**Hand-over note: walking robot for a toy brand**

I visited a consumer brand that has its toys made under contract. It wants a humanoid robot that walks on its own legs, flashes and makes sounds, for children from three years up, indoors. It will order 100,000 a year.

What they need:

- **Size:** 220 mm tall. It stands in a window box 160 mm wide and 110 mm deep inside, arms down, wherever the legs happen to stop.
- **Mass:** 400 g at most with cells.
- **Walking:** forward on a smooth floor, with the legs visibly stepping. One metre in 30 s or less, and over 1 mm joints between floorboards.
- **Stability:** it must not topple when tilted 8 degrees, however the arms are set.
- **Supply:** two AA cells (LR6, up to 14.5 x 50.5 mm), 3 V. One set should give two hours of walking.
- **Arms:** the child poses them at shoulder and elbow, and they stay there.
- **Abuse:** children will hold the legs while it runs. That must break nothing. A short circuit or a reversed cell must do no harm.
- **Safety:** EN 71-1. They named a 90 N pull along an arm, a leg and the head, and a 0.34 N m twist at shoulder and elbow. The cells may be reached only with a tool, and the fastener must stay with its cover.
- **Colours:** a second colour scheme follows next season from the same tools. They won't pay for spray painting.
- **Price:** 6 euros ex works without cells. The buyer was firm on this one and would sooner drop a function than exceed it.

They own the tooling. How it walks, what it is made of and who makes it are left to us.

## Design

**1. Shuffle, don't lift the feet**

The brief asks for stepping legs. Lifting a foot means standing on the other. With feet 46 mm wide and 52 mm apart, a foot's inner edge is 3 mm from the middle. Keeping 8 degrees of sideways margin with the mass at about 110 mm height needs another 15 mm. The body would have to rock 18 mm sideways at every step. So both feet stay down. The foot that swings back locks and pushes the body on, while the other rolls ahead.

A motor in each leg would also work, but the 6 euro price rules it out. One motor drives both legs, and the arms are set by hand.

**2. Stride and crank**

Each leg hangs on a hip axis 81 mm above the ankle. A crank 11 mm below the hip, with 1.5 mm throw, works in an upright slot in the thigh and swings the leg 7.8 degrees each way. The cranks stand half a turn apart. One turn gives 4 x 81 x 1.5 / 11 = 44 mm; I expect 33 to 36 mm after ratchet loss and play.

Foot length plus the feet's stagger is 74 + 22 = 96 mm, so a longer stride would soon use up the 110 mm box.

**3. Motor in the chest, crank in a narrow pelvis**

The pelvis is 22 mm wide inside. A 130-size motor lying across takes 34.5 mm with its shaft, so it goes up in the chest. Standing upright there it needs only 15.1 mm across. The case stays 17.6 mm wide and leaves room for the board beside it, at the cost of a crown gear.

Four stages (8:30, 10:30, 10:30, 12:32) give 90 to 1. At 7,000 rpm the crank turns at 78 rpm. Torque is 0.8 mN m x 90 x 0.65 = 47 mN m.

The worst floor load is a 1 mm joint under a 10 mm roller. At 400 g a roller carries about 1 N and needs 1 x 3/4 = 0.75 N to climb. With both legs loaded, that is 0.75 x 2 x 81 x 1.5 / 11 = 17 mN m. The motor therefore runs well below stall, which also spares the cells.

**4. A held leg must not strip the gears**

Stall torque is about 4.5 mN m at the motor, or 265 mN m at the crank. That puts 33 N on an output tooth: 33 / (3 x 0.5 x 0.35) = 63 MPa, about where acetal yields. So the output gear drives through a toothed clutch held by a spring, which slips at about 75 mN m. The tooth then sees 18 MPa.

**5. Keep body and soles upright**

When the ankles pass each other they lie on one line, and the body could fold over them. A follower link in each leg, parallel to the line from hip to ankle, prevents this and keeps the sole level.

**6. Feet that roll one way**

Each foot has two wide rollers, 56.5 mm apart to resist tipping. Climbing the joint takes 0.75 N from a locked foot that carries 2 N, a friction of 0.38. Bare acetal can't be relied on for that, so the rollers wear rubber tyres.

Twelve ratchet teeth lose up to about 31.4 / 12 = 2.6 mm a stroke. Pawls fall in by their own weight, and a rib stops each at 18 degrees so that it can't tip over when the toy is turned upside down.

**7. Limbs that get pulled**

- **Hip:** 90 N at the middle of the foot puts 105 N on the 3 mm hip rod, as the link pushes back with 15 N. At the gearbox face that is 105 x 17.2 / 2.65 = 680 MPa, so the rod is hardened steel. Ears on the thigh hook behind the pelvis wall and keep the leg from sliding off.
- **Shoulder:** a hollow 12 mm spigot is trapped between the torso halves. 90 N x 14.8 mm gives about 8 MPa in it.
- **Head:** a keyed neck flange is trapped likewise and bends at about 5 MPa.

**8. Arms that stay put**

An arm of about 20 g, centred 45 mm out, needs 9 mN m to hold. An O-ring squeezed 0.25 mm on the spigot gives the friction. Lamp wires pass through the spigot, so stops limit the shoulder to 150 degrees. At the elbow, one screw sets the squeeze. The shoulder axes rise outward by 3 degrees so that hanging arms clear the thighs.

**9. Cells and wiring**

Cells in the legs would lower the centre of mass, but their leads would flex at the hip at every step. They go in the back instead, and the toy is more top-heavy for it. Two tongues, a hook and one captive screw hold the door.

A resettable 0.9 A fuse links the two cells, so every short of the supply runs through it. Ribs keep a reversed cell off its contact.

One 18 x 32 mm board on the gearbox drives motor, speaker and three lamps. Its leads end in keyed plugs. Motor wires pass over the motor, and the switch leads run between gearbox and pelvis in front of a fence that keeps them off the crank.

**10. Shells and colour**

Head and torso part front and rear, so the torso closes on the neck and spigots. Arms and legs part left and right, square to their pins. Colour is in the plastic: the blue crest and grey fists are pieces of their own. Forearms, guards, feet, soles and links fit either side, which saves tools.

**Making**

- ABS shells: injection moulded, 1.5 mm walls, generally 1 degree of draft, bosses for 2.3 mm tapping screws.
- Lenses: tinted polycarbonate, moulded with flanges.
- Gears, wheels, pawls, links and gearbox: moulded acetal. The spur wheels are gated on the web, clear of the teeth. The clutch hub is nylon.
- Tyres: moulded natural rubber.
- Pins, rods and shaft: boron steel wire, headed where they need a collar, and hardened.
- Springs coiled, contacts stamped, board etched and populated.
- Bought: motor, speaker, switch, lamps, fuse, plugs and sockets, O-rings, grommets, screws.

**Assembly and service**

1. Slide spring, output gear and hub onto the shaft from one end.
2. Fill the right gearbox half, close it with three long screws, press on the eccentrics, add the board.
3. Build each foot, pin on its link, and close the leg round it.
4. Slide each leg on. It meets the hip rod, then the shorter link rod, then its crank pin.
5. Thread the shoulder leads through their grommets before soldering the lamps. Close head and arms.
6. Load the rear torso, plug in, close with six screws from behind.
7. Fit cells and door, then test walk, light and sound.

Those six screws open the torso for service. The drive lifts out with the legs, which then slide off and open by four screws each.

**Check against the brief**

- Height 220 mm: met, 198.8 to the head's centre + 18.8 + 2.4 for the crest = 220 mm.
- Box: met, 142 mm wide with arms down and 96 mm deep at full stride.
- Mass: estimated at 286 g; to be weighed.
- Visible stepping: open. The legs swing and the feet pass each other by 22 mm, but they never lift; the buyer must be asked whether that will do.
- One metre in 30 s: 43 to 47 mm/s expected, or 21 to 23 s; to be tested.
- 1 mm joints: 17 of 47 mN m used; to be tested.
- 8 degree tilt: about 10.9 degrees estimated with arms fully back or ahead; to be tested.
- Cells: met, the bay is 55.1 x 29.6 x 14.7 mm. Lengthwise, 55.1 - 0.8 for contacts - 50.5 leaves the spring 3.8 mm.
- Two hours: 1.5 Ah / 0.5 A = 3 h; to be tested.
- Arms hold their pose: to be tested.
- Held legs: the clutch slips before the motor stalls; to be tested. Not met when a foot is pulled sideways, as the hip rod bends.
- Shorts and reversed cells: covered by fuse and ribs; to be tested.
- 90 N pulls: to be tested. I estimate 22 MPa in the upper arm, about half of what ABS bears briefly.
- 0.34 N m twist: 4 MPa on the shoulder lug and 15 MPa on an elbow lug; to be tested.
- Rest of EN 71-1, such as drops and sound level: to be tested.
- Tool access: met, the door's screw needs a cross-head driver.
- Captive screw: not shown. The 2.3 mm thread has to tap its way through the door's 1.9 mm hole once, and that keeps it captive against a straight pull. Turned while pulled, it can come back out; if trials show that it does, the neck needs a retaining ring.
- Second colour, no paint: met by changing resin.
- 6 euros: not costed. That must be done before tools are ordered; if it comes out higher, a function has to go, and the buyer must say which. One motor, shared mouldings, plain bearings and tapping screws serve it.
- 100,000 a year: the maker and the number of cavities per tool are still to be settled.

One weakness I can't accept: about 35 N sideways on a foot bends the 3 mm hip rod, and a child who holds a leg can pull that hard. The hip must be made to bear that before release, and not by a thicker rod alone: it would mean larger bores in gear, case and thigh, and the third gear's pinion has only about 1 mm of wall round its bore. Still to be worked out is a hip whose rod, case and thigh all bear the moment, 35 x 111 = 3,900 N mm at that pull, and which leaves the pinion enough wall. The model doesn't have this change yet: it still has the 3 mm hip rod that bends.

design.py (build123d, millimetres) builds the pieces and their assembly, and ends with product, the parts list, where each made piece names the folder of its shop programs. Its other words: bodies: what moves as one, the first standing still; joins: how the copies of a body hold; joints: a tree, each at 0 in the pose drawn; stops: copies that meet at the end of a range; loops: pins that close a linkage; couples: gears, screws, belts and cables; followers: pushed along until they touch; rolls: how it runs on the floor; cables: drawn only; order: each copy with the way it comes from, and how far; show: about six seconds of the product at work; along: threaded on before the wire is fixed; yearly: how many are made in a year; spec: the ratings, loads, sizes and flows of such a product; drives: what moves each axis; tools: tool points with their payload. Part 1 of 3:

FILE: design.py
"""XS-6000: a 22 cm walking toy with light and sound."""

import functools
import math
from bisect import bisect
from itertools import accumulate

from build123d import *

# The robot faces -y and its left hand is at +x. Each half shell is built lying on its seam, with Z outward:
# for head and torso X and Y are the robot's x and z, for limbs and gearbox they are its y and z.
# "face" is 1 for a front or outer half and -1 for a rear or inner one; "side" is 1 on the left and -1 on the right.


def toward(point, length, angle):
    """The point that lies so far away, at an angle from +X."""
    return point[0] + length * math.cos(math.radians(angle)), point[1] + length * math.sin(math.radians(angle))


def pair(*points):
    return [(side * x, y) for x, y in points for side in (1, -1)]


WALL = 1.5
RIB = 1.2
DRAFT = 1.0
LEAST_DRAFT = 0.7  # on bosses, ribs and faces that fit
PLAY = 0.1
END_PLAY = 0.25
CEMENT = 0.05
LEAD_IN = 0.3

# Tapping screws of 2.3 mm, and the pegs that locate one half shell on the other
SCREW_D = 2.3
SCREW_PITCH = 1
PILOT_D = 1.8
PILOT_DEPTH = 9
CLEAR_D = 2.5
BOSS_D = 4.6
WELL_D = 4.8
WELL_FLOOR = 1.5
PEG_D = 1.8
PEG_BOSS_D = 4
PEG_POST_D = 2.8
PEG_LENGTH = 2.5

# Axes
LEG_X = 26
HIP = (0, 116)
KNEE = (0.5, 79.5)
ANKLE = (4, 35)
LINK_OFFSET = (9, -5.5)  # from hip and ankle to the follower link's pins
LINK_TOP = (HIP[0] + LINK_OFFSET[0], HIP[1] + LINK_OFFSET[1])
LINK_FOOT = (ANKLE[0] + LINK_OFFSET[0], ANKLE[1] + LINK_OFFSET[1])
SHOULDER_X = 50.5
SHOULDER_Z = 171.7
SHOULDER_SPLAY = 3  # the axes rise outward, so that the arms hang clear of the thighs
UPPER_ARM = 33
SHOULDER_POSE = {1: 29, -1: 17}  # forward of plumb
SHOULDER_RANGE = (-30, 120)
ELBOW_POSE = 52
ELBOW_RANGE = (0, 70)

# Gear train: 8:30 crown, 10:30, 10:30 and 12:32 give 90 to 1; the third gear turns on the hip rod
MODULE = 0.5
SHIFT = 0.3  # added on the pinions, taken off the wheels
BACKLASH = 0.12
PINION_TEETH = 8
CROWN_TEETH = (30, 10)  # wheel, pinion
SECOND_TEETH = (30, 10)
THIRD_TEETH = (30, 12)
OUTPUT_TEETH = 32
SECOND_BEARING = 74  # direction of each gear from the one that it drives
CROWN_BEARING = 122
CRANK_ARM = MODULE * (THIRD_TEETH[1] + OUTPUT_TEETH) / 2
CRANK = (HIP[0], HIP[1] - CRANK_ARM)
SECOND = toward(HIP, MODULE * (SECOND_TEETH[1] + THIRD_TEETH[0]) / 2, SECOND_BEARING)
CROWN = toward(SECOND, MODULE * (CROWN_TEETH[1] + SECOND_TEETH[0]) / 2, CROWN_BEARING)
CROWN_LEVELS = (-4, -2.8, -1.7, 4.6)  # across the case: back, tooth root, tooth tip, end of the pinion
CROWN_RING = (7, 8.2)
SECOND_LEVELS = (-0.4, 2.3, 4.3)  # end of the pinion, then both faces of the wheel
THIRD_LEVELS = (-4.6, 0, 2)
OUTPUT_LEVELS = (-4.4, -1.4)
PINION_SEAT = (2.4, 4)  # from the motor's face to the hub and to the teeth, which end flush with the shaft
PINION_HUB_D = 5.4
GATE_RING = (3, 5.6)  # each wheel is filled through pin gates on its web: number, radius
GATE_DIMPLE = (2, 0.4, 0.8)  # diameter, depth, and the gate that breaks off in it
HUB_D = 8.6
HUB_JOURNAL_D = 5.4
CLUTCH_TEETH = (6, 0.8, 45)  # number, height, flank angle at the outer end: under 12 N of spring they slip at about 75 mN m
CLUTCH_RING = (2.7, 4)  # where the teeth stand
CLUTCH_PLAY = (0.03, 0.2)  # of the pockets, on the flanks and at the ends
CLUTCH_SPRING = (0.6, 5, 4, 8.8)  # wire, outside, active coils, free length
COLLAR = (5.6, 5, 6.2)  # headed on the output shaft: diameter and both faces
ROD_D = 3
ROD_COLLAR = (4.6, 0.8)  # diameter and thickness: rods and link pins are pressed in up to it
ROD_SEAT = 0.2 + ROD_COLLAR[1] - THIRD_LEVELS[0]
KNURL_D = ROD_D + 0.1
KNURL_HOLE = ROD_D + 0.05  # the plain shank passes, and only the knurl bites
SHAFT_FLAT = 1  # from the axis: a D-shaft of 3 x 2.5, with both flats facing the same way
GEAR_PIN_D = 2
GEAR_PIN_FLOOR = 7.9
PIN_CHAMFER = 0.3
PRESS = 0.05
LIGHT_PRESS = 0.03  # on the plain diameter of gear pins and ankle pins; their knurl stands higher
CRANK_THROW = 1.5
CRANK_PIN = (8, 4)  # diameter, length: the shaft runs right through it
ECCENTRIC = (8, 4)  # diameter and thickness of the disc behind it
LEG_SWING = math.degrees(math.asin(CRANK_THROW / CRANK_ARM))

# Motor of size 130 and gearbox case
MOTOR_D = 20.1
MOTOR_FLATS = 15.1
MOTOR_LENGTH = 25
MOTOR_CAP = 5
MOTOR_BOSS = (6.1, 1.6)
MOTOR_SHAFT = (2, 9.5)
MOTOR_TAB = (6.6, 3)  # from the axis, length
MOTOR_Z = 147.5  # the shaft ends 0.8 above the crown gear's pinion, and has 0.4 of end play
CASE_ROOM = 7.6
CASE_HALF = CASE_ROOM + RIB
CASE_FRONT, CASE_BACK, CASE_TOP = -12.7, 7.6, MOTOR_Z + MOTOR_LENGTH + PLAY
CASE_SILL = 100.6
CASE_CHAMBER = [(13, CASE_SILL), (13, 111), (11.3, 116), (11.3, 130), (CASE_BACK, 141), (CASE_BACK, CASE_TOP), (CASE_FRONT, CASE_TOP),
                (CASE_FRONT, 141), (-11.2, 132), (-9, 122), (-9, CASE_SILL)]
CASE_SUMP = [(-3.8, 96.1), (3.8, 96.1)]
CASE_SCREWS = [(10.9, 102.8), (-10.6, MOTOR_Z - 2.9), (5.5, MOTOR_Z - 2.9)]
WIRE_FENCE = (-6.8, -5.8, 103, 120)  # keeps the switch's wires off crank and hip
BOARD_SIZE = (18, 32, 1.6)
BOARD_AT = (-1, 160, 15.8)
BOARD_SCREW, BOARD_PEG, BOARD_REST = (5.6, 10.8), (6.6, -13.6), (-7.4, -4)
# Keyed sockets of 1.25 mm pitch (PicoBlade) along the board's front edge: ways, place. Only the lamps' plugs fit each other's.
SOCKETS = {"motor": (3, 12), "head lamp": (2, 6), "right lamp": (2, 0.7), "left lamp": (2, -4.6), "back": (4, -11.2)}
SOCKET = (4.45, 1.05, 3, 3.5)  # before and behind its pins, width beyond them, height
SOCKET_PITCH = 1.25
SOCKET_HOLE = 0.5
SOCKET_X = SOCKET[0] - BOARD_SIZE[0] / 2
PLUG = (3.2, 1.2)  # length in the socket and outside it
POWER_WIRE, SIGNAL_WIRE = 1.0, 0.7  # 26 and 30 AWG
LINK_SECTION = (4.6, 3, 6.6)  # width, thickness, eye
LINK_SLEEVE = (5.4, 12.6)  # diameter and end: it shows in a slot of the thigh, which guides it onto the link rod
HIP_ROD, LINK_ROD, GEAR_PIN, ANKLE_PIN, LINK_PIN = 62, 58, 16, 18, 7.4
ECCENTRIC_X = CASE_HALF + END_PLAY
OUTPUT_SHAFT = 34

# Head
HEAD_R = 18.8
HEAD_Z = 198.8
JAW = [(181, 11.6), (184, 14.4), (190, 17.4)]  # height, radius
VISOR = [(0, 191.2), (11.5, 191.8), (13.2, 201.5), (8.1, 205.7), (3.7, 199.7), (0, 199.7)]
LENS_SINK = 0.5
LENS_FLANGE = (1.3, 1.2)  # width, thickness
VISOR_BACK = 8
VISOR_LAMP = (0, 195.5, 9)
CREST = [(0, 202), (4, 202), (10.2, 222), (0, 222)]
CREST_RISE = 2.4
CREST_BED = (0.7, 0.7, 213)  # the helmet's raised border: width, rise, and the height at which it ends behind
CREST_RIDGE = (4.8, 0.45)  # half width, and how far the flanks lie under it
CREST_BACK = 12
CREST_RIBS = (58, 64, 70, 76, 82)  # degrees above the brow
CREST_TAB = (6, 2, 3)
CHEEK = [(22, 182), (22, 190), (13.5, 190.5), (12, 189.5), (8.3, 186.8), (8.8, 184.5), (7.4, 183.4), (8.4, 182)]
MOUTH = [(0, 187), (2.4, 187), (4.2, 183.6), (2.6, 181.2), (0, 181.2)]
MOUTH_DEPTH = 16.2
EAR_Z = 197.2
EAR = [(15, 7.6, 9.4), (18.4, 7.2, 8.9), (20.1, 6.3, 7.9), (21, 4.9, 6.4)]  # x, half depth, half height
EAR_CAP = [(20.8, 3.6, 5), (21.6, 2.8, 4.2)]
TEMPLE_VENTS = (32, 43, 54)  # degrees above the ear
NECK_Z = 179.8
NECK_D = 22
NECK_KEY = (8, 10, 6, 2.1)  # half widths of stem and flange, half depth, flange thickness
NECK_BORE = 8
HEAD_SCREWS = pair((9.6, 187.3))
HEAD_PEGS = pair((9, 210))

# Torso. Rows are (height, half width, depth from the seam, fullness).
CHEST = {1: [(132.5, 27, 14.5, 2.6), (140, 30.7, 18.8, 2.8), (148, 33.7, 22.3, 3.1), (156, 35.2, 24, 3.4), (165, 35.3, 23.5, 3.5),
             (173, 35, 20.7, 3.4), (180, 33.5, 15.5, 3.2), (186, 29.5, 8.5, 3.2)],
         -1: [(132.5, 27, 17, 3), (140, 30.7, 19, 3.2), (148, 33.7, 20.5, 3.4), (156, 35.2, 21, 3.5), (165, 35.3, 21, 3.5), (173, 35, 20, 3.5),
              (180, 33.5, 17.5, 3.4), (186, 29.5, 13, 3.2)]}
WAIST = {1: [(121.6, 23, 13.6, 3), (128, 23, 14.2, 3), (135, 23.5, 16.2, 2.8), (143, 24.5, 18.5, 2.6), (153, 25.5, 20, 2.6)],
         -1: [(121.6, 23, 14.6, 3), (128, 23, 14.6, 3), (135, 23.3, 14.6, 3), (140, 23.5, 14.6, 3)]}
RIB_CAGE_GAP = [(0, 120), (33, 120), (10.5, 148.3), (0, 148.3)]
FLANK_VENT = [(27.4, 134.3), (40, 134.3), (40, 138), (28.7, 138)]
NECK_SCOOP = [(0, NECK_Z), (15.2, NECK_Z), (19.5, 190), (0, 190)]
NECK_HAUNCH = [(10.4, 177.3), (17.2, 177.3), (18.3, 184), (10.4, 184)]  # takes a pull on the head
BREASTPLATE = [(0, 147), (7.1, 147), (18, 155.7), (28.6, 165), (30, 181), (20, 185.2), (16.6, 179), (13.5, 168), (6, 166), (0, 160.5)]
BREASTPLATE_RISE = 1.2
BELLY_PLATE = [(0, 132.6), (6.8, 132.6), (14, 142), (9.3, 149.6), (0, 149.6)]
JEWEL_Z = 154.3
JEWEL = [(0, -4.6), (4.8, -4.6), (7.7, 0), (4.8, 4.6), (0, 4.6)]
JEWEL_SEAT = 23.8
JEWEL_PEG_D = 3
SHOULDER_PAD = [(18.8, 180), (21, 189.6), (31, 185.8), (32.4, 177)]
SHOULDER_PAD_DEPTH = {1: (2.5, 7.5), -1: (8, 13)}
PAD_RIBS = (23, 25.3, 27.6)
SHOULDER_RING = (22, 35.7, 30.3)  # diameter, outer face, inner face of the bearing
SHOULDER_LAND = 36.05  # a flat at the ring's foot takes the gate
BELT_Z = (121.2, 126.5)
BELT_RISE = 2.3
BUCKLE = [(0, 117), (10.4, 117), (12.3, 122), (10.2, 127.5), (0, 127.5)]
BUCKLE_DEPTH = 16
COD_STEPS = [(10.4, 100.8, 3.6, 13.8), (7.6, 104, 1.5, 14.6)]  # half width, foot, corner, depth
PELVIS_HALF = 12.6
PELVIS_ROUND = 2.2
PELVIS_Z = 94.5
PELVIS = {1: (13, 5, 7.3), -1: (17, 3, 9.5)}  # depth, chamfer, depth of the plinth
PLINTH = (10.6, 93)  # half width, foot
TORSO_SCREWS = pair((22.2, 180.4), (22, 138), (18, 127))
TORSO_PEGS = pair((30, 157))
CRADLE_RIBS = (150, 166)

# Back: cell bay for two AA cells (IEC LR6, 14.5 x 50.5), door and speaker
CELL = (14.3, 50.3)
CELL_PITCH = 14.7
CELL_SPRING = (0.4, 4.5, 3, 8, 4)  # wire, outside, active coils, free and fitted length
CONTACT = (9, 12.5, 0.4)  # width, height, thickness
CONTACT_TAIL = (2.6, 4.5)  # width, length
CONTACT_PRONG = (0.9, 0.7, 10, 0.35)  # width, slit, height of its root, barb
CONTACT_GUIDE = (0.5, 0.7, 6)  # groove, lip and height: the lip stands less proud of the contact than a cell's 1 mm pip
CONTACT_GUIDE_SPAN = (3.8, 4.9)  # from the cell's axis to the lip's edge and to the groove's end
FUSE = (7.4, 3, 5.1, 0.5)  # disc, thickness, pitch and wire of its leads
FUSE_REACH = 8  # from the contacts' tails
BAY_Z = 161.4
BAY_HALF = ((CELL[1] + CELL_SPRING[4]) / 2 + CONTACT[2] - 0.01, CELL_PITCH + PLAY)
BAY_FLOOR = (9, 10.3)
CELL_Y = BAY_FLOOR[1] + CELL[0] / 2
DOOR_LEVELS = (25, 26.8)
DOOR_TONGUES = (-12, 12)
DOOR_TONGUE = (6, 1.8, 1)
DOOR_SCREW = (17.5, 140.8)
DOOR_SINK = 2
CAPTIVE_SCREW = (10.5, 4.7, 1.6)  # length, thread, neck
DOOR_KEEPER = (1.9, 1.2)  # hole and thickness of the floor that the neck runs in and the thread can't pass
DOOR_POCKET_D = 2.7  # takes the thread once it is undone
DOOR_LUG_R = 3.8
DOOR_CATCH = (-20, 8, 1.7, 1.6)  # a ledge under the bay, at the corner away from the screw: place, width, reach, thickness
DOOR_HOOK = (2.5, 1.5, 0.2)  # it slides behind the ledge as the tongues go in: cheeks, back and toe, play
POLARITY_RIB = (5.05, 0.55)  # from the cell's axis, and proud of the plus contact: a cell that is the wrong way round can't touch
SPEAKER = (28, 5)
SPEAKER_Z = 130.5
SPEAKER_SEAT = 18
GRILLE = [(0, 1), (4.4, 6), (8.8, 12)]  # radius, holes
GRILLE_D = 2.4
SWITCH = (8.6, 4.4, 4.5)  # along its travel, across, along its lever
SWITCH_LEVER = (2, 1.5, 4)
SWITCH_TRAVEL = 2
SWITCH_X = 3.6

# Arms
BALL_R = 17
BALL_FLAT = SHOULDER_X - SHOULDER_RING[1] - PLAY
FIN_RISE = 2.9
FIN_SPAN = {1: 60, -1: 14}  # degrees from the top
FIN_HALF = 9
LENS_D = 17
LENS_BACK = 10.5
LENS_KEY = 0.4
SHOULDER_LAMP = 6.6
SPIGOT = (12, 14.6, 5.4, 1.8)  # stem, flange, bore, flange thickness
SPIGOT_ROOT = 3.2  # the wall that it stands on
SPIGOT_FILLET = 0.7
FRICTION_RING = (1.5, 33, 0.25)  # cord of an O-ring 12 x 1.5, its place, its squeeze
GROMMET = (3, 1, 1, 4.6, 0.8)  # hole, the web that it snaps into, bore, flange and its thickness
STOP_LUG = (10, 35, 3.5)  # radius, half angle, thickness
STOP_SETBACK = STOP_LUG[1] + (SHOULDER_RANGE[1] - SHOULDER_RANGE[0]) / 2 - 90  # degrees behind the seam
ARM_R = 8.1
ARM_PLATE = (0.6, 23.5)  # raised on the outer half: rise, and its end from the shoulder
ELBOW_ROOM = ARM_R + ARM_PLATE[0] + 0.4
ARM_SCREW = (2, 11)
ARM_PEGS = [(0, -20), (9, -6)]
DRUM_HALF = 6
ELBOW_EAR = (5.8, 11)  # radius, and its face from the seam
ELBOW_STOP = (3.6, 6.2, 15, 1.8)  # inner and outer radius, half angle and height of the stop lugs
FOREARM = [(6, 10.2), (9, 12.8), (14, 14.2), (20, 14.2), (28, 12.8), (36, 10.2)]  # from the elbow, radius
FOREARM_GROOVES = [(10.5, 13.4), (16.5, 14.3)]
FOREARM_SCREW = (-22, 0)
FOREARM_PEGS = [(-15, 9), (-15, -9)]
WRIST = FOREARM[-1][0]
GUARD = [(-6, 12.6), (-1, 15.2), (6, 17), (15, 17.6), (24, 16.6), (31, 14.8), (35.5, 13)]
GUARD_OUTLINE = [(-37, -9), (-30, -18), (-7, -18), (5, -6), (5, 6), (-7, 18), (-30, 18), (-37, 9)]
GUARD_EDGE = 6.5
GUARD_PANEL = [(-31, -4), (-24, -8.5), (-5, -9.5), (1, -5), (1, 5), (-5, 9.5), (-24, 8.5), (-31, 4)]
GUARD_HATCH = (-5, -2.5, 0, 2.5, 5)
GUARD_PEGS = [(-13.5, 0), (-29.5, 0)]
GUARD_PEG_D = 2.6
FIST = (8.2, 9.4, 11.5)  # half width, half height, length of the palm
FINGERS = [(14.6, 5.8), (15.6, 6.9), (16, 7.2), (15.7, 7.2)]  # reach and half width, from the little finger up
FINGER_PITCH = 4.5
WRIST_NECK = (5.5, 6.5, 3)  # half width, half height, corner

# Legs. Rows are (height, front, back, width from the seam, fullness in front and behind).
THIGH = {1: [(62, -8, 16.5, 12, 2.4, 2.8), (75, -8.5, 16.5, 12.4, 2.4, 2.8), (85, -10, 16.7, 13.4, 2.4, 2.7), (96, -11.3, 17, 14.2, 2.4, 2.6),
             (120.2, -11.3, 17, 14.2, 2.4, 2.6)],
         -1: [(62, -8, 16.5, 11.5, 2.4, 2.8), (75, -8.5, 16.5, 11.7, 2.4, 2.8), (85, -10, 16.7, 12.1, 2.6, 3.2), (96, -11.3, 17, 12.6, 3, 4.5),
              (120.2, -11.3, 17, 12.6, 3.4, 5.5)]}
THIGH_TOP = {1: (14, 0.3, 0.3), -1: (14, 0.3, 0.95)}
THIGH_OUTLINE = [(-16, 79), (-1.5, 73.6), (-0.5, 65), (22, 65), (22, 125), (-16, 125)]
THIGH_PEGS = [(-5.5, 97)]
HIP_SPIGOT = (6.4, 9.6, 1.7, 4.4)  # stem, then span, thickness and width of its two ears
HIP_EARS = (-35, -145)  # degrees from the back
HIP_BORE_DEPTH = 7.3  # from the seam, in the outer half
HIP_PAD = LEG_X - PELVIS_HALF - 0.2
HIP_NECK = LEG_X - PELVIS_HALF + WALL + 0.3
LINK_GUIDE_Z = 101
KNEE_BOSS = (5, 15.8, 15)  # radius, its face from the seam, and the angle of its cone
KNEE_PEGS = [(3.2, 68.8), (11.4, 69.6)]  # cemented into sockets of the thigh, up to their shoulders
KNEE_PEG_D = 3.4
KNEE_SHOULDER_D = 5.4
KNEE_GRIP = 7.5  # from the seam to where pegs and sockets end
SHIN = [(16, -16.8, 28, 22.8, 2.3, 3), (30, -17.8, 28.5, 21.8, 2.3, 3.2), (42, -18.2, 28.8, 20.7, 2.3, 3.3), (55, -18.5, 27.5, 19, 2.4, 3.3),
        (69, -17.6, 23, 16.4, 2.5, 3), (80, -15.3, 19.8, 15.2, 2.3, 2.8), (94, -12, 19.3, 15.2, 2.2, 2.7)]
SHIN_OUTLINE = [(-24, 37), (-16.5, 34), (-11, 27.5), (-3, 23), (10, 22), (21, 24), (35, 29.5), (35, 83), (16, 81), (12, 76), (6, 73), (-4, 73.5),
                (-8, 81.5), (-12.8, 88.5), (-24, 90)]
CALF_STEP = 0.9
CALF_BEVEL = 0.7
CALF_LINE = [(-17.5, 31), (-11, 44), (0, 56.5), (12, 62), (50, 58)]
SHIN_WINDOW = [(0, 40.8), (5, 40.8), (9.3, 54), (11.3, 68), (6.1, 80.3), (0, 80.3)]
SHIN_LENS_BACK = 9.1
SHIN_LENS_HALF = 11.9
KNEE_TAB = [(0, 70.5), (3.2, 70.5), (6.3, 81), (4.8, 92), (0, 92)]
KNEE_TAB_RISE = 0.8
KNEE_COLLAR = [(8, 70), (36, 78), (36, 90), (8, 90)]  # a raised lip round the back of the knee
KNEE_COLLAR_RISE = 0.7
ANKLE_DISC = (9.8, 8, 25)  # radius at the root and at the face, and the face from the seam
SHIN_SCREWS = [(-5, 68.3), (-10.3, 36.3), (22, 41)]
CHEEK_PLATES = (1.7, 3.8)  # inner and outer face of the foot's two ankle plates

# Feet, with the foot of the rim at Z = 0. Rows are (y, half width, height, fullness).
RIM_Z = 5
RIM_HEIGHT = 5.8
RIM_STEP = (2.6, -28, -24)  # behind the toe the rim rises: by how much, from where to where
FOOT_PLAN = [(14.5, -34.5), (22.4, -24.5), (23.2, 2), (22.5, 32), (14, 39.5)]
FOOT_DOME = [(-32.6, 13.5, 5.2, 3), (-30, 16.4, 8.6, 3), (-26, 19.2, 11.8, 3), (-17, 20.6, 17.3, 2.8), (-5, 20.8, 22, 2.4), (5, 20.8, 22, 2.4),
             (19, 20.5, 18.5, 2.7), (30.5, 19.6, 13.5, 3), (34.5, 16.6, 9.5, 3), (37.3, 13, 5.2, 3)]
INSTEP = [(0, -23.9), (3.3, -23.9), (5.5, -26.6), (11.3, -26.6), (13.3, -16), (14.6, -3), (0, -3)]
INSTEP_RISE = 1.8
SOLE_LEVELS = (-0.4, 1.05)
SOLE_SCREWS = [(0, -11), (0, 6)]
SOLE_BOSS = 4.6
SKIRT = (-1.7, 0.5)  # its lower edge, and how far inside the rim it runs back round the toe's corners
RATCHET_WINDOW = (4.2, 1.6)  # from the axle, and the relief where its corner meets the sole's edge at the toe
AXLES = (-26, 30.5)
AXLE = (2, 34.6)
TYRE = (10, 7.8, 25)  # outside, bore and length as moulded; stretched on, it stands 0.1 to 0.2 higher
ROLLER_D = 8
RATCHET = (12, 3.1, 3.9, 2.8)  # teeth, root and tip radius, width
PAWL_PIVOT = 7.5
PAWL_SIDES = (1, -1)  # a pawl pushes from behind the front roller, a hook pulls from before the rear one
PAWL_TIP = 36  # degrees behind the wheel's top
HOOK_TIP = 14  # degrees before it
PAWL_FLANKS = (13.5, 15.1)  # from the foot's middle: clear of roller and tyre, however they float
PAWL_TRUNNION = (1.9, 11, 17.2)  # diameter and both ends
PAWL_LIFT = 18  # to its stop: the teeth lift it 7 degrees, and its weight would tip over at 47


# Outlines and plain solids

ALONG_X = Plane.YZ  # outline in Y and Z, drawn along X
ALONG_Y = Plane.ZX  # outline in Z and X, drawn along Y
ACROSS = Plane(origin=(0, 0, 0), x_dir=(0, 0, -1), z_dir=(1, 0, 0))  # outline in -Z and Y, drawn along X
ON_BASE = (Align.CENTER, Align.CENTER, Align.MIN)


def both_sides(half):
    """The whole of an outline that is given from the centre line round its +X side."""
    right = [p for p in half if p[0]]
    tips = [[p] if not p[0] and p[1] != q[1] else [] for p, q in ((half[0], right[0]), (half[-1], right[-1]))]
    return tips[0] + right + tips[1] + [(-x, y) for x, y in right[::-1]]


def flipped(outline):
    return [(-x, y) for x, y in outline[::-1]]


def grown(outline, by):
    """The outline with each side moved outward; by may hold a distance for each corner."""
    points = [Vector(*p) for p in outline]
    corners = list(zip(points[-1:] + points[:-1], points, points[1:] + points[:1]))
    turn = math.copysign(1, sum(b.cross(c).Z for _, b, c in corners))
    out = []
    for (a, b, c), far in zip(corners, by if isinstance(by, list) else [by] * len(points)):
        m, n = (way.normalized().cross(Vector(0, 0, turn)) for way in (b - a, c - b))
        out.append(tuple(b + (m + n) * (far / max(1 + m.dot(n), 0.3)))[:2])
    return out


def ring(outline, z, radius=0):
    wire = Wire.make_polygon([(x, y, z) for x, y in outline])
    return Face(wire).fillet_2d(radius, wire.vertices()).outer_wire() if radius else wire


def prism(outline, z0, z1, draft=DRAFT, radius=0, at=Plane.XY):
    """The outline at z0, drawn to z1; it narrows on the way by the draft."""
    taper = abs(z1 - z0) * math.tan(math.radians(draft))
    return at * Solid.make_loft([ring(outline, z0, radius), ring(grown(outline, -taper), z1, radius and max(radius - taper, 0.3))], ruled=True)


def oblong(x0, x1, y0, y1):
    return [(x0, y0), (x1, y0), (x1, y1), (x0, y1)]


def post(centre, d, z0, z1, draft=LEAST_DRAFT, at=Plane.XY):
    """A round post, d across at z0; it widens toward z1 by the draft."""
    plane, length = Plane(origin=(*centre, z0), z_dir=(0, 0, z1 - z0)), abs(z1 - z0)
    far = d / 2 + length * math.tan(math.radians(draft))
    return at * (Solid.make_cone(d / 2, far, length, plane) if draft else Solid.make_cylinder(d / 2, length, plane))


def section(y, x0, x1, high, n0, n1, tilt, under):
    """A half section from x0 over its crown to x1. n: 2 is an ellipse, 6 nearly square. It begins a little under the seam."""
    mid, half, high = (x0 + x1) / 2, (x1 - x0) / 2, high + under
    lean = min(math.tan(math.radians(DRAFT)) * high, 0.5 * half)
    fine = []
    for k in range(401):
        c, s = math.cos(k * math.pi / 400), math.sin(k * math.pi / 400)
        power = 2 / (n1 if c > 0 else n0)
        rise = s**power if 0 < k < 400 else 0
        fine.append(Vector(mid + (half - lean * rise) * math.copysign(abs(c) ** power, c), y + tilt * (high * rise - under), high * rise - under))
    run = [0, *accumulate((b - a).length for a, b in zip(fine, fine[1:]))]
    spots = [(bisect(run, s := run[-1] * k / 14) - 1, s) for k in range(1, 14)]
    points = [fine[0], *(fine[i] + (fine[i + 1] - fine[i]) * ((s - run[i]) / (run[i + 1] - run[i])) for i, s in spots), fine[-1]]
    ways = [Vector(-lean, way * tilt * high, way * high).normalized() * (run[-1] / 14) for way in (1, -1)]
    return Wire([Edge.make_spline(points, ways, parameters=list(range(15)), scale=False), Edge.make_line(fine[-1], fine[0])])


def stations(rows, inset=0, start=None, end=None, count=24):
    """Rows at even steps on smooth curves through the given ones, moved in by the inset.
    start and end round that end off: (depth, share of the width that is left, share of the height)."""
    rows = [r if len(r) == 6 else (r[0], -r[1], r[1], r[2], r[3], r[3]) for r in rows]
    beside = [(rows[max(k - 1, 0)], rows[min(k + 1, len(rows) - 1)]) for k in range(len(rows))]
    rows = [(r[0], *(r[i] + way * inset * math.hypot(1, (b[i] - a[i]) / (b[0] - a[0])) for i, way in ((1, 1), (2, -1), (3, -1))), *r[4:])
            for r, (a, b) in zip(rows, beside)]
    for way, cap in ((1, start), (-1, end)):
        (y, x0, x1, high, *n), *rest = rows[::way]
        mid, half, tip = (x0 + x1) / 2, (x1 - x0) / 2, []
        for angle in range(10, 91, 10) if cap else ():
            f, along = math.sin(math.radians(angle)), 1 - math.cos(math.radians(angle)) / math.cos(math.radians(10))
            wide, tall = (least + (1 - least) * (f - 0.17) / 0.83 for least in cap[1:])
            tip.append((y + way * (inset + along * (cap[0] - inset)), mid - half * wide, mid + half * wide, high * tall, *n))
        rows = ((tip or [(y + way * inset, x0, x1, high, *n)]) + rest)[::way]
    steps = [math.hypot(b[0] - a[0], max(abs(v - u) for u, v in zip(a[1:4], b[1:4]))) for a, b in zip(rows, rows[1:])]
    rates = [[(v - u) / h for u, v in zip(a, b)] for a, b, h in zip(rows, rows[1:], steps)]
    slopes = [rates[0], *([2 * p * q / (p + q) if p * q > 0 else 0 for p, q in zip(a, b)] for a, b in zip(rates, rates[1:])), rates[-1]]
    run, out = [0, *accumulate(steps)], []
    for s in (run[-1] * i / (count - 1) for i in range(count)):
        k = min(bisect(run, s), len(steps)) - 1
        t, h = (s - run[k]) / steps[k], steps[k]
        out.append([(1 + 2 * t) * (1 - t) ** 2 * a + t * (1 - t) ** 2 * h * p + t * t * (3 - 2 * t) * b + t * t * (t - 1) * h * q
                    for a, b, p, q in zip(rows[k], rows[k + 1], slopes[k], slopes[k + 1])])
    return out


def hull(rows, inset=0, start=None, end=None, under=0.6):
    """A smooth half body along Y through the rows. Its ends lean in for draft."""
    rows = stations(rows, inset, start, end)
    tilts = [math.tan(math.radians(DRAFT)) * (1 - 2 * k / (len(rows) - 1)) ** 3 for k in range(len(rows))]
    return Solid.make_loft([section(*row, tilt, under + inset / 10) for row, tilt in zip(rows, tilts)])


def height_on(rows, x, y, **ends):
    """How high a half body stands at (x, y), and how high its crown is there."""
    _, x0, x1, high, n0, n1 = min(stations(rows, count=120, **ends), key=lambda row: abs(row[0] - y))
    share = (2 * x - x0 - x1) / (x1 - x0)
    n = n1 if share > 0 else n0
    return high * max(1 - abs(share) ** n, 0) ** (1 / n), high


def panel(rows, outline, rise, **ends):
    """A raised plate on a half body, with bevelled edges where the body faces outward."""
    heights = [height_on(rows, *p, **ends) for p in outline]
    bevel = [0.1 + 0.9 * (z / crown) ** 4 for z, crown in heights]
    foot, head = grown(outline, bevel), grown(outline, [-b for b in bevel])
    levels = [(grown(foot, 0.3), [-3] * len(foot)), (foot, [z - 1.5 for z, _ in heights]), (head, [z + rise + 1.5 for z, _ in heights]),
              (grown(head, -0.4), [40] * len(foot))]
    fence = Solid.make_loft([Wire.make_polygon([(*p, z) for p, z in zip(*level)]) for level in levels], ruled=True)
    return hull(rows, -rise, **ends) & fence


def spun(profile):
    """A solid of revolution about X through a smooth curve of (x, radius)."""
    curve = Edge.make_spline([Vector(x, 0, -r) for x, r in profile])
    corners = [curve @ 1, Vector(profile[-1][0], 0, 0), Vector(profile[0][0], 0, 0), curve @ 0]
    return Solid.revolve(Face(Wire([curve, *(Edge.make_line(a, b) for a, b in zip(corners, corners[1:]))])), 360, Axis.X)


def groove(x, radius):
    """A shallow V round X, in a face of that radius."""
    return Solid.revolve(Face(Wire.make_polygon([(x, 0, 0.35 - radius), (x - 1.2, 0, -0.9 - radius), (x + 1.2, 0, -0.9 - radius)])), 360, Axis.X)


def sector(centre, r0, r1, middle, half, z0, z1):
    """Part of a ring about Z, so many degrees to each side of the middle."""
    side = Face(Wire.make_polygon([(r0, 0, z0), (r1, 0, z0), (r1, 0, z1), (r0, 0, z1)]))
    return Pos(*centre) * Rot(0, 0, middle - half) * Solid.revolve(side, 2 * half, Axis.Z)


def ball(radius, centre=(0, 0, 0)):
    return Solid.make_sphere(radius, Plane(origin=centre, x_dir=(0, 0, -1), z_dir=(0, 1, 0)))


def other_hand(part):
    """The mirror image of a half shell, which lies on the other side of the seam."""
    return part.mirror(Plane.XY)


# Features of mouldings. cut, keep_above_seam and hollow work on the part that is being built.


def cut(*tools):
    add(list(tools), mode=Mode.SUBTRACT)


def keep_above_seam(level=0):
    split(bisect_by=Plane.XY.offset(level), keep=Keep.TOP)


def hollow(room, *standing):
    """Takes the room out of a half shell, and leaves the bosses and ribs that stand in it."""
    keep_above_seam()
    cut(room.cut(*standing) if standing else room)


def bosses(points, d=BOSS_D, foot=0):
    return [post(p, d, foot, 35) for p in points]


def pilots(points, depth=PILOT_DEPTH, foot=0):
    """Holes for tapping screws, with a lead-in."""
    return [post(p, PILOT_D - 0.1, foot + depth, foot - 1) + post(p, PILOT_D, foot + 0.5, foot - 0.1, 35) for p in points]


def lead_in(centre, d, mouth, way, size=LEAD_IN):
    """The chamfer at the mouth of a bore that runs toward way * Z."""
    return post(centre, d, mouth + way * size, mouth - way * PLAY, 45)


def well_tubes(points):
    return bosses(points, WELL_D + 2 * RIB)


def wells(points, floor=WELL_FLOOR, grow=0):
    """Sunk seats for screw heads."""
    return [post(p, WELL_D + grow, floor - grow / 2, 35) for p in points]


def screw_holes(points):
    return [post(p, CLEAR_D, -1, 12, 0) for p in points]


def pegs(points):
    return [post(p, PEG_D, -PEG_LENGTH + 0.3, 0, 0) + post(p, PEG_D, -PEG_LENGTH + 0.3, -PEG_LENGTH, -40) for p in points]


def sockets(points, depth):
    return [post(p, PEG_D + 2 * PLAY, -1, depth, -LEAST_DRAFT) for p in points]


# Head. A form takes an inset: 0 gives the skin, WALL the room inside.


def leaning(height):
    """A floor that rises from the seam by the draft."""
    return Plane((0, height, 0), z_dir=(0, 1, -math.tan(math.radians(DRAFT))))


@functools.cache
def head_form(inset=0):
    r = HEAD_R - inset
    with BuildPart() as form:
        with BuildSketch(Plane.YZ):
            with BuildLine():
                jaw = Spline(*[(z + inset * up, inset * inward - w) for (z, w), (up, inward) in zip(JAW, ((1, 0.4), (0.6, 0.8), (0.3, 0.95)))],
                             (HEAD_Z, -r), tangents=((0.7, -0.7), (1, 0)))
                RadiusArc((HEAD_Z, -r), (HEAD_Z + r, 0), -r)
                Polyline((HEAD_Z + r, 0), (JAW[0][0] + inset, 0), jaw @ 0)
            make_face()
        revolve(axis=Axis.Y)
        if inset:
            split(bisect_by=leaning(JAW[0][0] + inset + 0.05))
    return form.part


def ear(side, steps):
    planes = [Plane(origin=(side * x, EAR_Z, 0), x_dir=(0, 1, 0), z_dir=(side, 0, math.tan(math.radians(DRAFT)))) for x, _, _ in steps]
    return Solid.make_loft([Wire([Edge.make_ellipse(tall, deep, plane)]) for plane, (_, deep, tall) in zip(planes, steps)], ruled=True)


def neck_bore(grow=0):
    return post((0, 0), NECK_BORE + grow, NECK_Z - 8, NECK_Z + 5, 0, ALONG_Y)


def crest_socket(grow=0):
    half, deep = CREST_TAB[0] / 2 + PLAY + grow, CREST_TAB[1] / 2 + PLAY + grow
    return prism(oblong(-half, half, HEAD_Z + HEAD_R - 4, HEAD_Z + HEAD_R + 3), -1, deep, 0)


def crest_bed(face):
    (_, _), (x0, y0), (x1, y1), _ = CREST
    wide, rise, end = CREST_BED
    y = y0 if face > 0 else end
    outline = both_sides([(0, y), (x0 + (x1 - x0) * (y - y0) / (y1 - y0), y), *CREST[2:]])
    return crest_ball(HEAD_R + rise) & prism(grown(outline, wide + 0.2), 0, 25, LEAST_DRAFT)


def helmet_half(face):
    """What both halves of the helmet have: ear discs, temple vents, the crest's bed and the keyed neck."""
    stem, flange, deep, thick = NECK_KEY
    with BuildPart() as half:
        add(head_form())
        add(crest_bed(face))
        for angle in TEMPLE_VENTS:
            vent = [toward((0, HEAD_Z), HEAD_R + out, angle + turn) for out, turn in ((-0.5, -2), (2, -5), (2, 8), (-0.15, 4))]
            cut(prism(vent, -1, 12, -2), prism(flipped(vent), -1, 12, -2))
        add([ear(side, steps) for side in (1, -1) for steps in (EAR, EAR_CAP)])
        add(post((0, 0), NECK_D, NECK_Z - 1, NECK_Z + 3, 0, ALONG_Y).split(leaning(NECK_Z + PLAY)))
        under = NECK_Z - WALL - PLAY
        add(prism(both_sides([(0, under - thick), (flange, under - thick), (flange, under), (stem, under), (stem, NECK_Z + 1), (0, NECK_Z + 1)]), 0,
                  deep, LEAST_DRAFT))
        cut(neck_bore(), crest_socket())
    return half.part


def make_head_front():
    with BuildPart() as head:
        add(helmet_half(1))
        add([head_form(-0.6) & prism(cheek, -1, 25) for cheek in (CHEEK, flipped(CHEEK))])  # they run back to the seam
        add(prism(both_sides(MOUTH), 10, MOUTH_DEPTH, 5))
        cut(prism(grown(both_sides(MOUTH), -1.3), MOUTH_DEPTH + 0.1, MOUTH_DEPTH - 0.4, 20))
        hollow(head_form(WALL), *bosses(HEAD_SCREWS), *bosses(HEAD_PEGS, PEG_BOSS_D))
        cut(prism(both_sides(VISOR), 7, 25, -DRAFT), *pilots(HEAD_SCREWS), *sockets(HEAD_PEGS, 8))
    return head.part


def make_head_rear():
    with BuildPart() as head:
        add(helmet_half(-1))
        hollow(head_form(WALL), *well_tubes(HEAD_SCREWS), *bosses(HEAD_PEGS, PEG_POST_D))
        cut(*wells(HEAD_SCREWS), *screw_holes(HEAD_SCREWS))
        add(pegs(HEAD_PEGS))
    return other_hand(head.part)


def lamp_holder(centre, mouth, floor, at=Plane.XY):
    """A tube behind a lens that a 3 mm lamp is glued into, and its bore."""
    return post(centre, 5.3, mouth, floor, 1, at), post(centre, 3 + PLAY, mouth - math.copysign(1, floor - mouth),
                                                        floor - math.copysign(0.3, floor - mouth), 0, at)


def make_visor():
    with BuildPart() as visor:
        add(head_form(WALL + CEMENT) & prism(grown(both_sides(VISOR), LENS_FLANGE[0]), 5, 25))
        add(head_form(LENS_SINK) & prism(grown(both_sides(VISOR), -PLAY / 2), 5, 25, LEAST_DRAFT))
        tube, bore = lamp_holder(VISOR_LAMP[:2], VISOR_LAMP[2], HEAD_R - WALL - 1)
        cut(head_form(WALL + CEMENT + LENS_FLANGE[1]))
        keep_above_seam(VISOR_BACK)
        add(tube)
        cut(bore)
    return visor.part


def crest_ball(radius):
    return Solid.make_sphere(radius, Plane((0, HEAD_Z, 0), (0, -1, 0), (1, 0, 0)))


def make_crest():
    top = HEAD_Z + HEAD_R
    with BuildPart() as crest:
        add(crest_ball(HEAD_R + CREST_RISE))
        cut(crest_ball(HEAD_R + CREST_BED[1] + CEMENT))
        add(prism(both_sides(CREST), -25, 25, 0), mode=Mode.INTERSECT)
        split(bisect_by=Plane((0, top, -CREST_BACK), z_dir=(0, 0.1, 1)))
        half, step = CREST_RIDGE
        flanks = [prism(oblong(-30, 30, side * half, side * 15), HEAD_Z, top + 5, -DRAFT, at=ALONG_Y) for side in (1, -1)]
        cut(*[flank - crest_ball(HEAD_R + CREST_RISE - step) for flank in flanks])
        for angle in CREST_RIBS:
            z, y = toward((0, HEAD_Z), HEAD_R + CREST_RISE + 0.25, angle)
            cut(post((y, z), 1.3, 1 - half, half - 1, 0, ALONG_X))
        add(prism(oblong(-CREST_TAB[1] / 2, CREST_TAB[1] / 2, -CREST_TAB[0] / 2, CREST_TAB[0] / 2), top + CREST_RISE / 2, top - CREST_TAB[2], at=ALONG_Y))
    return crest.part


# Torso


def pelvis_form(face, inset=0):
    (deep, corner, plinth), half = PELVIS[face], PELVIS_HALF - inset
    with BuildPart() as pelvis:
        add(prism(oblong(-half, half, PELVIS_Z + inset, BELT_Z[1] + inset), -0.4 - inset / 10, deep - inset, LEAST_DRAFT))
        chamfer(pelvis.faces().sort_by(Axis.Z)[-1].edges().sort_by(Axis.Y)[0], corner - 0.6 * inset)
        sides = [edge for edge in pelvis.edges() if edge.center().Z > deep - inset - corner and abs(edge.center().X) > half - 1 and abs((edge % 0.5).Y) > 0.5]
        fillet(sides, PELVIS_ROUND - inset)
        add(prism(oblong(inset - PLINTH[0], PLINTH[0] - inset, PLINTH[1] + inset, PELVIS_Z + 4), -0.4 - inset / 10, plinth - inset, LEAST_DRAFT))
    return pelvis.part


def shoulder_pad(side, face, inset=0):
    pad, (flat, nose) = grown(SHOULDER_PAD, -inset), SHOULDER_PAD_DEPTH[face]
    low = [(x, y - 3 * (k in (1, 2))) for k, (x, y) in enumerate(grown(pad, -0.6))]
    levels = [(pad, -0.3 - inset / 10), (grown(pad, -0.2), flat - inset / 2), (low, nose - inset)]
    return Solid.make_loft([ring(outline if side > 0 else flipped(outline), z) for outline, z in levels], ruled=True)


@functools.cache
def torso_form(face, inset=0):
    with BuildPart() as form:
        add(hull(CHEST[face], inset))
        if face > 0:
            cut(prism(grown(both_sides(RIB_CAGE_GAP), inset), -3, 40, -DRAFT))
        cut(prism(grown(both_sides(NECK_SCOOP), inset - 0.05), -3, 40, -LEAST_DRAFT))
        cut(*[prism(grown(vent, inset), -3, 40, -DRAFT) for vent in (FLANK_VENT, flipped(FLANK_VENT))])
        add(hull(WAIST[face], inset, under=0.9))
        add(pelvis_form(face, inset))
        add([shoulder_pad(side, face, inset) for side in (1, -1)])
        if face < 0:  # the speaker's pod
            add(post((0, SPEAKER_Z), SPEAKER[0] + 2 * (PLAY + WALL - inset), SPEAKER_SEAT + 1 + WALL - inset, 8 if not inset else -0.3))
    return form.part


def belt(face):
    _, half, deep, n = WAIST[face][0]
    heights = (BELT_Z[0], 0.5), (BELT_Z[0] + 0.7, 0), (BELT_Z[1] - 1, 0), (BELT_Z[1], 0.9)
    tilts = (0.017, 0.017, -0.017, -0.017)
    return Solid.make_loft([section(z, less - half - BELT_RISE, half + BELT_RISE - less, deep + BELT_RISE - 0.7 - less, n, n, tilt, 1.2)
                            for (z, less), tilt in zip(heights, tilts)], ruled=True)


def splayed(side):
    """Turns what carries a shoulder about the middle of the arm's ball."""
    return Pos(side * SHOULDER_X, SHOULDER_Z) * Rot(0, 0, side * SHOULDER_SPLAY) * Pos(-side * SHOULDER_X, -SHOULDER_Z)


def round_shoulder(side, d, x0, x1, draft=0):
    return splayed(side) * post((SHOULDER_Z, 0), d, side * x0, side * x1, draft, ALONG_X)

def torso_notches(face, grow=0):
    """What passes between the torso halves: neck, shoulder spigots with their friction rings, hip spigots, eccentrics, link rod and switch lever."""
    wide, (cord, x, squeeze), bore = PELVIS_HALF + 0.6, FRICTION_RING, SPIGOT[0] + 2 * PLAY + grow
    notches = [prism(oblong(-NECK_KEY[0] - PLAY - grow, NECK_KEY[0] + PLAY + grow, NECK_Z - 3, NECK_Z + 1), -1, NECK_KEY[2] + PLAY + grow, 0),
               post((HIP[1], 0), HIP_SPIGOT[0] + 3 * PLAY + grow, -wide, wide, 0, ALONG_X),
               post((CRANK[1], 0), ECCENTRIC[0] + 2 * END_PLAY + grow, -wide, wide, 0, ALONG_X),
               prism(oblong(SWITCH_X - 1.25 - grow, SWITCH_X + 1.25 + grow, PLINTH[1] - 1, PLINTH[1] + WALL + 0.5), -1, 2.5 + grow, 0)]
    for side in (1, -1):
        notches += [round_shoulder(side, bore, SHOULDER_RING[2] - 1, 40),
                    round_shoulder(side, SPIGOT[0] + 2 * (cord - squeeze) + grow, x - 0.7 * cord, x + 0.7 * cord),
                    round_shoulder(side, bore - 2 * PLAY, SHOULDER_RING[1] - SPIGOT_FILLET - PLAY, SHOULDER_RING[1] + 0.3, 45)]
    if face < 0:
        half = ROD_D / 2 + PLAY / 2 + grow
        notches.append(prism(oblong(-wide, wide, LINK_TOP[1] - half - 0.15, LINK_TOP[1] + half + 0.15), -1, LINK_TOP[0] + half, LEAST_DRAFT))
    return notches


def torso_skin(face):
    with BuildPart() as skin:
        add(torso_form(face))
        add(belt(face))
        d, out, _ = SHOULDER_RING
        faces, lands = (prism(oblong(-x, x, SHOULDER_Z - d, SHOULDER_Z + d), 0, d, LEAST_DRAFT) for x in (out, SHOULDER_LAND))
        add([round_shoulder(side, d, out + 0.2, out - 7, 3) & (splayed(side) * faces) & lands for side in (1, -1)])
    return skin.part


def torso_fittings():
    """What stands in both halves: the shoulder bearings with their webs, the haunches beside the neck and the switch's cradle"""
    floor, end, bearings = PLINTH[1] + WALL, SWITCH[0] / 2 + PLAY, []
    for side, (x, z) in zip((1, -1), TORSO_PEGS):  # a web boxes in the wall from each bearing down to the peg
        face = SHOULDER_RING[2] + PLAY
        block = oblong(side * face, side * 40, SHOULDER_Z - 8.6, SHOULDER_Z + 10.5)
        web = oblong(side * (face + PLAY), side * (face + PLAY + 1), z + 1, SHOULDER_Z)
        bearings += [splayed(side) * prism(outline, 0, 25, -LEAST_DRAFT) for outline in (block, web)]
        bearings.append(prism(oblong(x, side * 40, z - RIB / 2, z + RIB / 2), 0, 25, -LEAST_DRAFT))
    outer = SWITCH_X + SWITCH[1] / 2 + PLAY
    cradle = [prism(oblong(SWITCH_X - 1.5, outer + 0.5, floor - 1, floor + 3.5), end, 22, -LEAST_DRAFT),
              prism(oblong(outer, 12, floor - 1, floor + 1.3), 0, 22, -LEAST_DRAFT)]
    return bearings + cradle + [prism(haunch, 0, 25, -LEAST_DRAFT) for haunch in (NECK_HAUNCH, flipped(NECK_HAUNCH))]


def jewel_outline(grow=0):
    return grown([(x, y + JEWEL_Z) for x, y in both_sides(JEWEL)], grow)


def make_torso_front():
    with BuildPart() as torso:
        add(torso_skin(1))
        add(panel(CHEST[1], both_sides(BREASTPLATE), BREASTPLATE_RISE))
        add(panel(WAIST[1], both_sides(BELLY_PLATE), 1.3))
        add(prism(both_sides(BUCKLE), PELVIS[1][0] - 1.2, BUCKLE_DEPTH, 10))
        for half, foot, corner, deep in COD_STEPS:
            top = BUCKLE[0][1] + 2
            add(prism(both_sides([(0, foot), (half - corner, foot), (half, foot + corner), (half, top), (0, top)]), PELVIS[1][0] - 0.3, deep, 20))
        flat, nose = SHOULDER_PAD_DEPTH[1]
        _, (x0, z0), (x1, z1), _ = SHOULDER_PAD
        for x in PAD_RIBS:
            z = z0 + (x - x0) * (z1 - z0) / (x1 - x0)
            add([Solid.make_loft([ring(oblong(side * x - 0.55, side * x + 0.55, z - 1.2 - drop, z - 0.1 - drop), level)
                                  for level, drop in ((flat + 0.3, 0), (nose - 0.4, 2.9))]) for side in (1, -1)])
        front = RIB + PLAY - CASE_FRONT  # two forks and a braced stop hold the gearbox
        forks = [prism(oblong(-11.5, 11.5, z - RIB / 2, z + RIB / 2), 9, 30, -LEAST_DRAFT)
                 - prism(oblong(-CASE_HALF - PLAY, CASE_HALF + PLAY, z - 3, z + 3), front, 0, -DRAFT) for z in CRADLE_RIBS]
        stop = prism(oblong(-6, 6, CASE_TOP + RIB + PLAY, CASE_TOP + 2 * RIB + PLAY), 11, 30, -LEAST_DRAFT)
        gussets = [prism(oblong(x - RIB / 2, x + RIB / 2, CASE_TOP + 2 * RIB, NECK_Z), front, 30, -LEAST_DRAFT) for x in (-4.5, 0, 4.5)]
        hollow(torso_form(1, WALL), *bosses(TORSO_SCREWS), *bosses(TORSO_PEGS, PEG_BOSS_D), *torso_fittings(), *forks, stop, *gussets)
        cut(*pilots(TORSO_SCREWS), *sockets(TORSO_PEGS, 13), *torso_notches(1))
        cut(prism(jewel_outline(PLAY), JEWEL_SEAT, 30, -5), post((0, JEWEL_Z), JEWEL_PEG_D + PLAY, 19, 30, 0))
    return torso.part


DOOR_HEAD = DOOR_LEVELS[1] - DOOR_SINK
DOOR_SEAT = DOOR_HEAD - DOOR_KEEPER[1] - CAPTIVE_SCREW[1]
DOOR_PILOT = DOOR_HEAD - CAPTIVE_SCREW[0] - 1
BAY_UNDERSIDE = BAY_Z - BAY_HALF[1] - 2
CATCH_FACE = DOOR_LEVELS[0] - DOOR_CATCH[3]


def bay_outline(grow=0):
    return oblong(-BAY_HALF[0] - grow, BAY_HALF[0] + grow, BAY_Z - BAY_HALF[1] - grow, BAY_Z + BAY_HALF[1] + grow)


def cell_z(row):
    return BAY_Z + row * CELL_PITCH / 2


def tongue_slots(grow=0):
    top = BAY_Z + BAY_HALF[1]
    return [prism(oblong(x - DOOR_TONGUE[0] / 2 - 0.2 - grow, x + DOOR_TONGUE[0] / 2 + 0.2 + grow, top - 0.5, top + DOOR_TONGUE[1] + 0.3 + grow),
                  DOOR_LEVELS[0] + DOOR_TONGUE[2] + PLAY / 2 + grow, -1, -LEAST_DRAFT) for x in DOOR_TONGUES]


def catch_outline(beside=0, below=0, top=BAY_UNDERSIDE + 1):
    x, wide, reach, _ = DOOR_CATCH
    return oblong(x - wide / 2 - beside, x + wide / 2 + beside, BAY_UNDERSIDE - reach - below, top)


def door_catch():
    """The ledge that the door's hook slides behind, with a lead-in"""
    lead = Plane((0, BAY_UNDERSIDE - DOOR_CATCH[2], CATCH_FACE + LEAD_IN), z_dir=(0, *toward((0, 0), 1, 60)))
    return prism(catch_outline(), CATCH_FACE, DOOR_LEVELS[0]).split(lead)


def catch_window(grow=0):
    """The opening in the shell that the mould forms the ledge through."""
    return prism(catch_outline(1, 1), BAY_FLOOR[1], CATCH_FACE + grow, 3.5)


def hook_window():
    """The room for the ledge in the door's hook; it is open to the outside, so that the mould forms the toe."""
    play = DOOR_HOOK[2]
    return prism(catch_outline(play, play, BAY_UNDERSIDE), CATCH_FACE - play, DOOR_LEVELS[1] + 1, -3)


def contact_guides():
    """A lip over both edges of each contact holds it to the bay's wall"""
    (gap, lip, high), (edge, end), root = CONTACT_GUIDE, CONTACT_GUIDE_SPAN, CELL_PITCH / 2 + 0.5
    guide = [(-0.5, end), (gap, end), (gap, edge), (gap + lip, edge), (gap + lip, root), (-0.5, root)]
    return [prism([(side * (BAY_HALF[0] - out), cell_z(row) + way * along) for out, along in guide], BAY_FLOOR[0], BAY_FLOOR[1] + high, LEAST_DRAFT)
            for side in (1, -1) for row in (1, -1) for way in (1, -1)]


def contact_slots():
    """Through the bay's floor, for the prongs and the tail of each contact."""
    half, tail = CONTACT[0] / 2, CONTACT_TAIL[0] / 2 + PLAY
    return [prism(oblong(side * BAY_HALF[0], side * (BAY_HALF[0] - 1), cell_z(row) + a, cell_z(row) + b), BAY_FLOOR[0] - 1, BAY_FLOOR[1] + 1, 0)
            for side in (1, -1) for row in (1, -1) for a, b in ((-half, 1.45 - half), (-tail, tail), (half - 1.45, half))]


def grille():
    return [post(toward((0, SPEAKER_Z), r, 360 * k / n), GRILLE_D, SPEAKER_SEAT + 0.5, 30, 0) for r, n in GRILLE for k in range(n)]


def shoulder_stop(side, way):
    """A rib above or below the spigot; its end lies square to the lug that meets it. The upper one leans on the screw's well."""
    inner = SHOULDER_RING[2] - STOP_LUG[2] - (way > 0)
    rib = prism(oblong(side * inner, side * 40, SHOULDER_Z + way * SPIGOT[1] / 2, SHOULDER_Z + way * (STOP_LUG[0] + 0.3)), 0, 25, -LEAST_DRAFT)
    return splayed(side) * rib.split(Plane((0, SHOULDER_Z, 0), z_dir=(0, *toward((0, 0), 1, 90 + way * STOP_SETBACK))))


def make_torso_rear():
    """Cell bay, speaker pod and shoulder stops"""
    low, top = BAY_Z - BAY_HALF[1], BAY_Z + BAY_HALF[1]
    with BuildPart() as torso:
        add(torso_skin(-1))
        add(prism(oblong(-BAY_HALF[0] - 2, BAY_HALF[0] + 2, BAY_UNDERSIDE, NECK_Z - 0.1), 10, DOOR_LEVELS[1] + 0.3, LEAST_DRAFT, radius=2))
        add(post(DOOR_SCREW, BOSS_D + 0.4, DOOR_SEAT + 1, 12))
        tub = prism(oblong(-BAY_HALF[0] - RIB, BAY_HALF[0] + RIB, low - RIB, NECK_Z), BAY_FLOOR[0], 30, -LEAST_DRAFT)
        seat = post((0, SPEAKER_Z), SPEAKER[0] + 2, SPEAKER_SEAT, 25, 0) - post((0, SPEAKER_Z), SPEAKER[0] - 4, 0, 30, 0)
        stops = [shoulder_stop(side, way) for side in (1, -1) for way in (1, -1)]
        ties = [prism(oblong(x - math.copysign(2.6, x), 2 * x, BELT_Z[0], z), 0, 25, -LEAST_DRAFT) for x, z in TORSO_SCREWS[-2:]]
        ties += [prism(oblong(math.copysign(NECK_HAUNCH[1][0], x), x, z - 2.4, z + 4.5), 0, 25, -LEAST_DRAFT) for x, z in TORSO_SCREWS[:2]]
        hollow(torso_form(-1, WALL) + catch_window(), *well_tubes(TORSO_SCREWS), *bosses(TORSO_PEGS, PEG_POST_D), *torso_fittings(), tub, seat,
               *stops, *ties, *bosses([DOOR_SCREW], BOSS_D + 1, DOOR_PILOT - RIB))
        cut(prism(bay_outline(), BAY_FLOOR[1], 30, -LEAST_DRAFT))
        cut(prism(oblong(-BAY_HALF[0] - 0.8, BAY_HALF[0] + 0.8, low - 8, top + 0.15), DOOR_LEVELS[0], 30, -DRAFT))
        add(prism(oblong(-18, 18, BAY_Z - 1.2, BAY_Z + 1.2), BAY_FLOOR[1] - 0.5, BAY_FLOOR[1] + 3, 10))  # parts the cells
        for row in (1, -1):
            face, edge = BAY_HALF[0] - CONTACT[2] - POLARITY_RIB[1], cell_z(row) + row * POLARITY_RIB[0]
            add(prism(oblong(row * face, row * (BAY_HALF[0] + 0.5), edge, BAY_Z + row * (BAY_HALF[1] + 0.5)), DOOR_LEVELS[0] - 1, BAY_FLOOR[1] - 0.3,
                      -LEAST_DRAFT))
            add(prism(oblong(row * face, row * (BAY_HALF[0] + 0.5), BAY_Z - RIB / 2, BAY_Z + RIB / 2), DOOR_LEVELS[0] - 1, BAY_FLOOR[1] - 0.3,
                      -LEAST_DRAFT))  # parts the contacts
        cut(*contact_slots(), *wells(TORSO_SCREWS), *screw_holes(TORSO_SCREWS), *torso_notches(-1), *tongue_slots(), *grille())
        cut(post(DOOR_SCREW, PILOT_D - 0.1, DOOR_PILOT, DOOR_SEAT + 1), post(DOOR_SCREW, BOSS_D + 1.2, DOOR_SEAT, DOOR_SEAT + 2, 5))
        add([*pegs(TORSO_PEGS), *contact_guides(), door_catch()])
    return other_hand(torso.part)


def make_jewel():
    with BuildPart() as jewel:
        with BuildSketch(Plane.XY.offset(JEWEL_SEAT + CEMENT)):
            Polygon(*jewel_outline(), align=None)
        extrude(amount=2.4, dir=(0, 0, 1))
        chamfer(jewel.edges().group_by(Axis.Z)[-1], 1)
        add(post((0, JEWEL_Z), JEWEL_PEG_D, JEWEL_SEAT - 2.4, JEWEL_SEAT + 1, 0))
    return jewel.part


def make_cell_door():
    """Two tongues, a hook and a captive screw hold it"""
    low, top = BAY_Z - BAY_HALF[1], BAY_Z + BAY_HALF[1]
    with BuildPart() as door:
        with BuildSketch(Plane.XY.offset(DOOR_LEVELS[0])):
            with Locations((0, (low - 1.7 + top) / 2)):
                RectangleRounded(2 * BAY_HALF[0] + 1.3, top - low + 1.7, 0.8)
            with Locations(DOOR_SCREW):  # the lug spreads toward the door at 45 degrees
                Circle(DOOR_LUG_R)
                left, right = (toward((0, 0), DOOR_LUG_R, angle) for angle in (225, 315))
                flank = (low - 1.2 - DOOR_SCREW[1] - left[1]) * math.sqrt(2)
                Polygon(left, right, toward(right, flank, 45), toward(left, flank, 135), align=None)
        extrude(amount=DOOR_LEVELS[1] - DOOR_LEVELS[0])
        hole, floor = DOOR_KEEPER
        add([post(DOOR_SCREW, WELL_D + 2 * RIB, DOOR_HEAD - floor, DOOR_LEVELS[0]), post(DOOR_SCREW, DOOR_POCKET_D + 2 * RIB, DOOR_SEAT, DOOR_HEAD)])
        cut(*wells([DOOR_SCREW], DOOR_HEAD), post(DOOR_SCREW, hole, DOOR_SEAT, DOOR_LEVELS[1], 0),
            post(DOOR_SCREW, DOOR_POCKET_D, DOOR_HEAD - floor, DOOR_SEAT - 1))
        with Locations(*[(x, top + DOOR_TONGUE[1] / 2 - 0.5, DOOR_LEVELS[0]) for x in DOOR_TONGUES]):
            Box(DOOR_TONGUE[0], DOOR_TONGUE[1] + 1, DOOR_TONGUE[2], align=ON_BASE)
        with Locations((0, low + 6, DOOR_LEVELS[1] - 0.4)), GridLocations(0, 2.4, 1, 3):  # thumb grip
            Box(14, 1.1, 1, align=ON_BASE, mode=Mode.SUBTRACT)
        cheek, toe, play = DOOR_HOOK
        add([prism(catch_outline(play + cheek, play + toe), *DOOR_LEVELS, 0),
             prism(catch_outline(play + cheek, play + toe, BAY_UNDERSIDE - PLAY), DOOR_LEVELS[0], CATCH_FACE - play - toe)])
        cut(hook_window())
    return other_hand(door.part)


# Arms. The upper arm's origin is the middle of its ball, the forearm's is the elbow; -X is forward.


def fin(face, inset=0):
    """The raised plate on top of the shoulder ball."""
    reach, wide = BALL_R + 8, FIN_HALF - inset
    sector = grown([(-4, 0), (0, 0), toward((0, 0), 2 * reach, 90 - FIN_SPAN[face]), (-4, 2 * reach)], -inset)
    with BuildPart() as plate:
        add(ball(BALL_R + FIN_RISE - inset))
        add(prism(flipped(sector), -reach, reach, 0, at=ACROSS), mode=Mode.INTERSECT)
        add(prism([(-wide - 6, 3), (wide + 6, 3), (wide - 4.5, reach), (4.5 - wide, reach)], -1, reach, 9), mode=Mode.INTERSECT)
    return plate.part
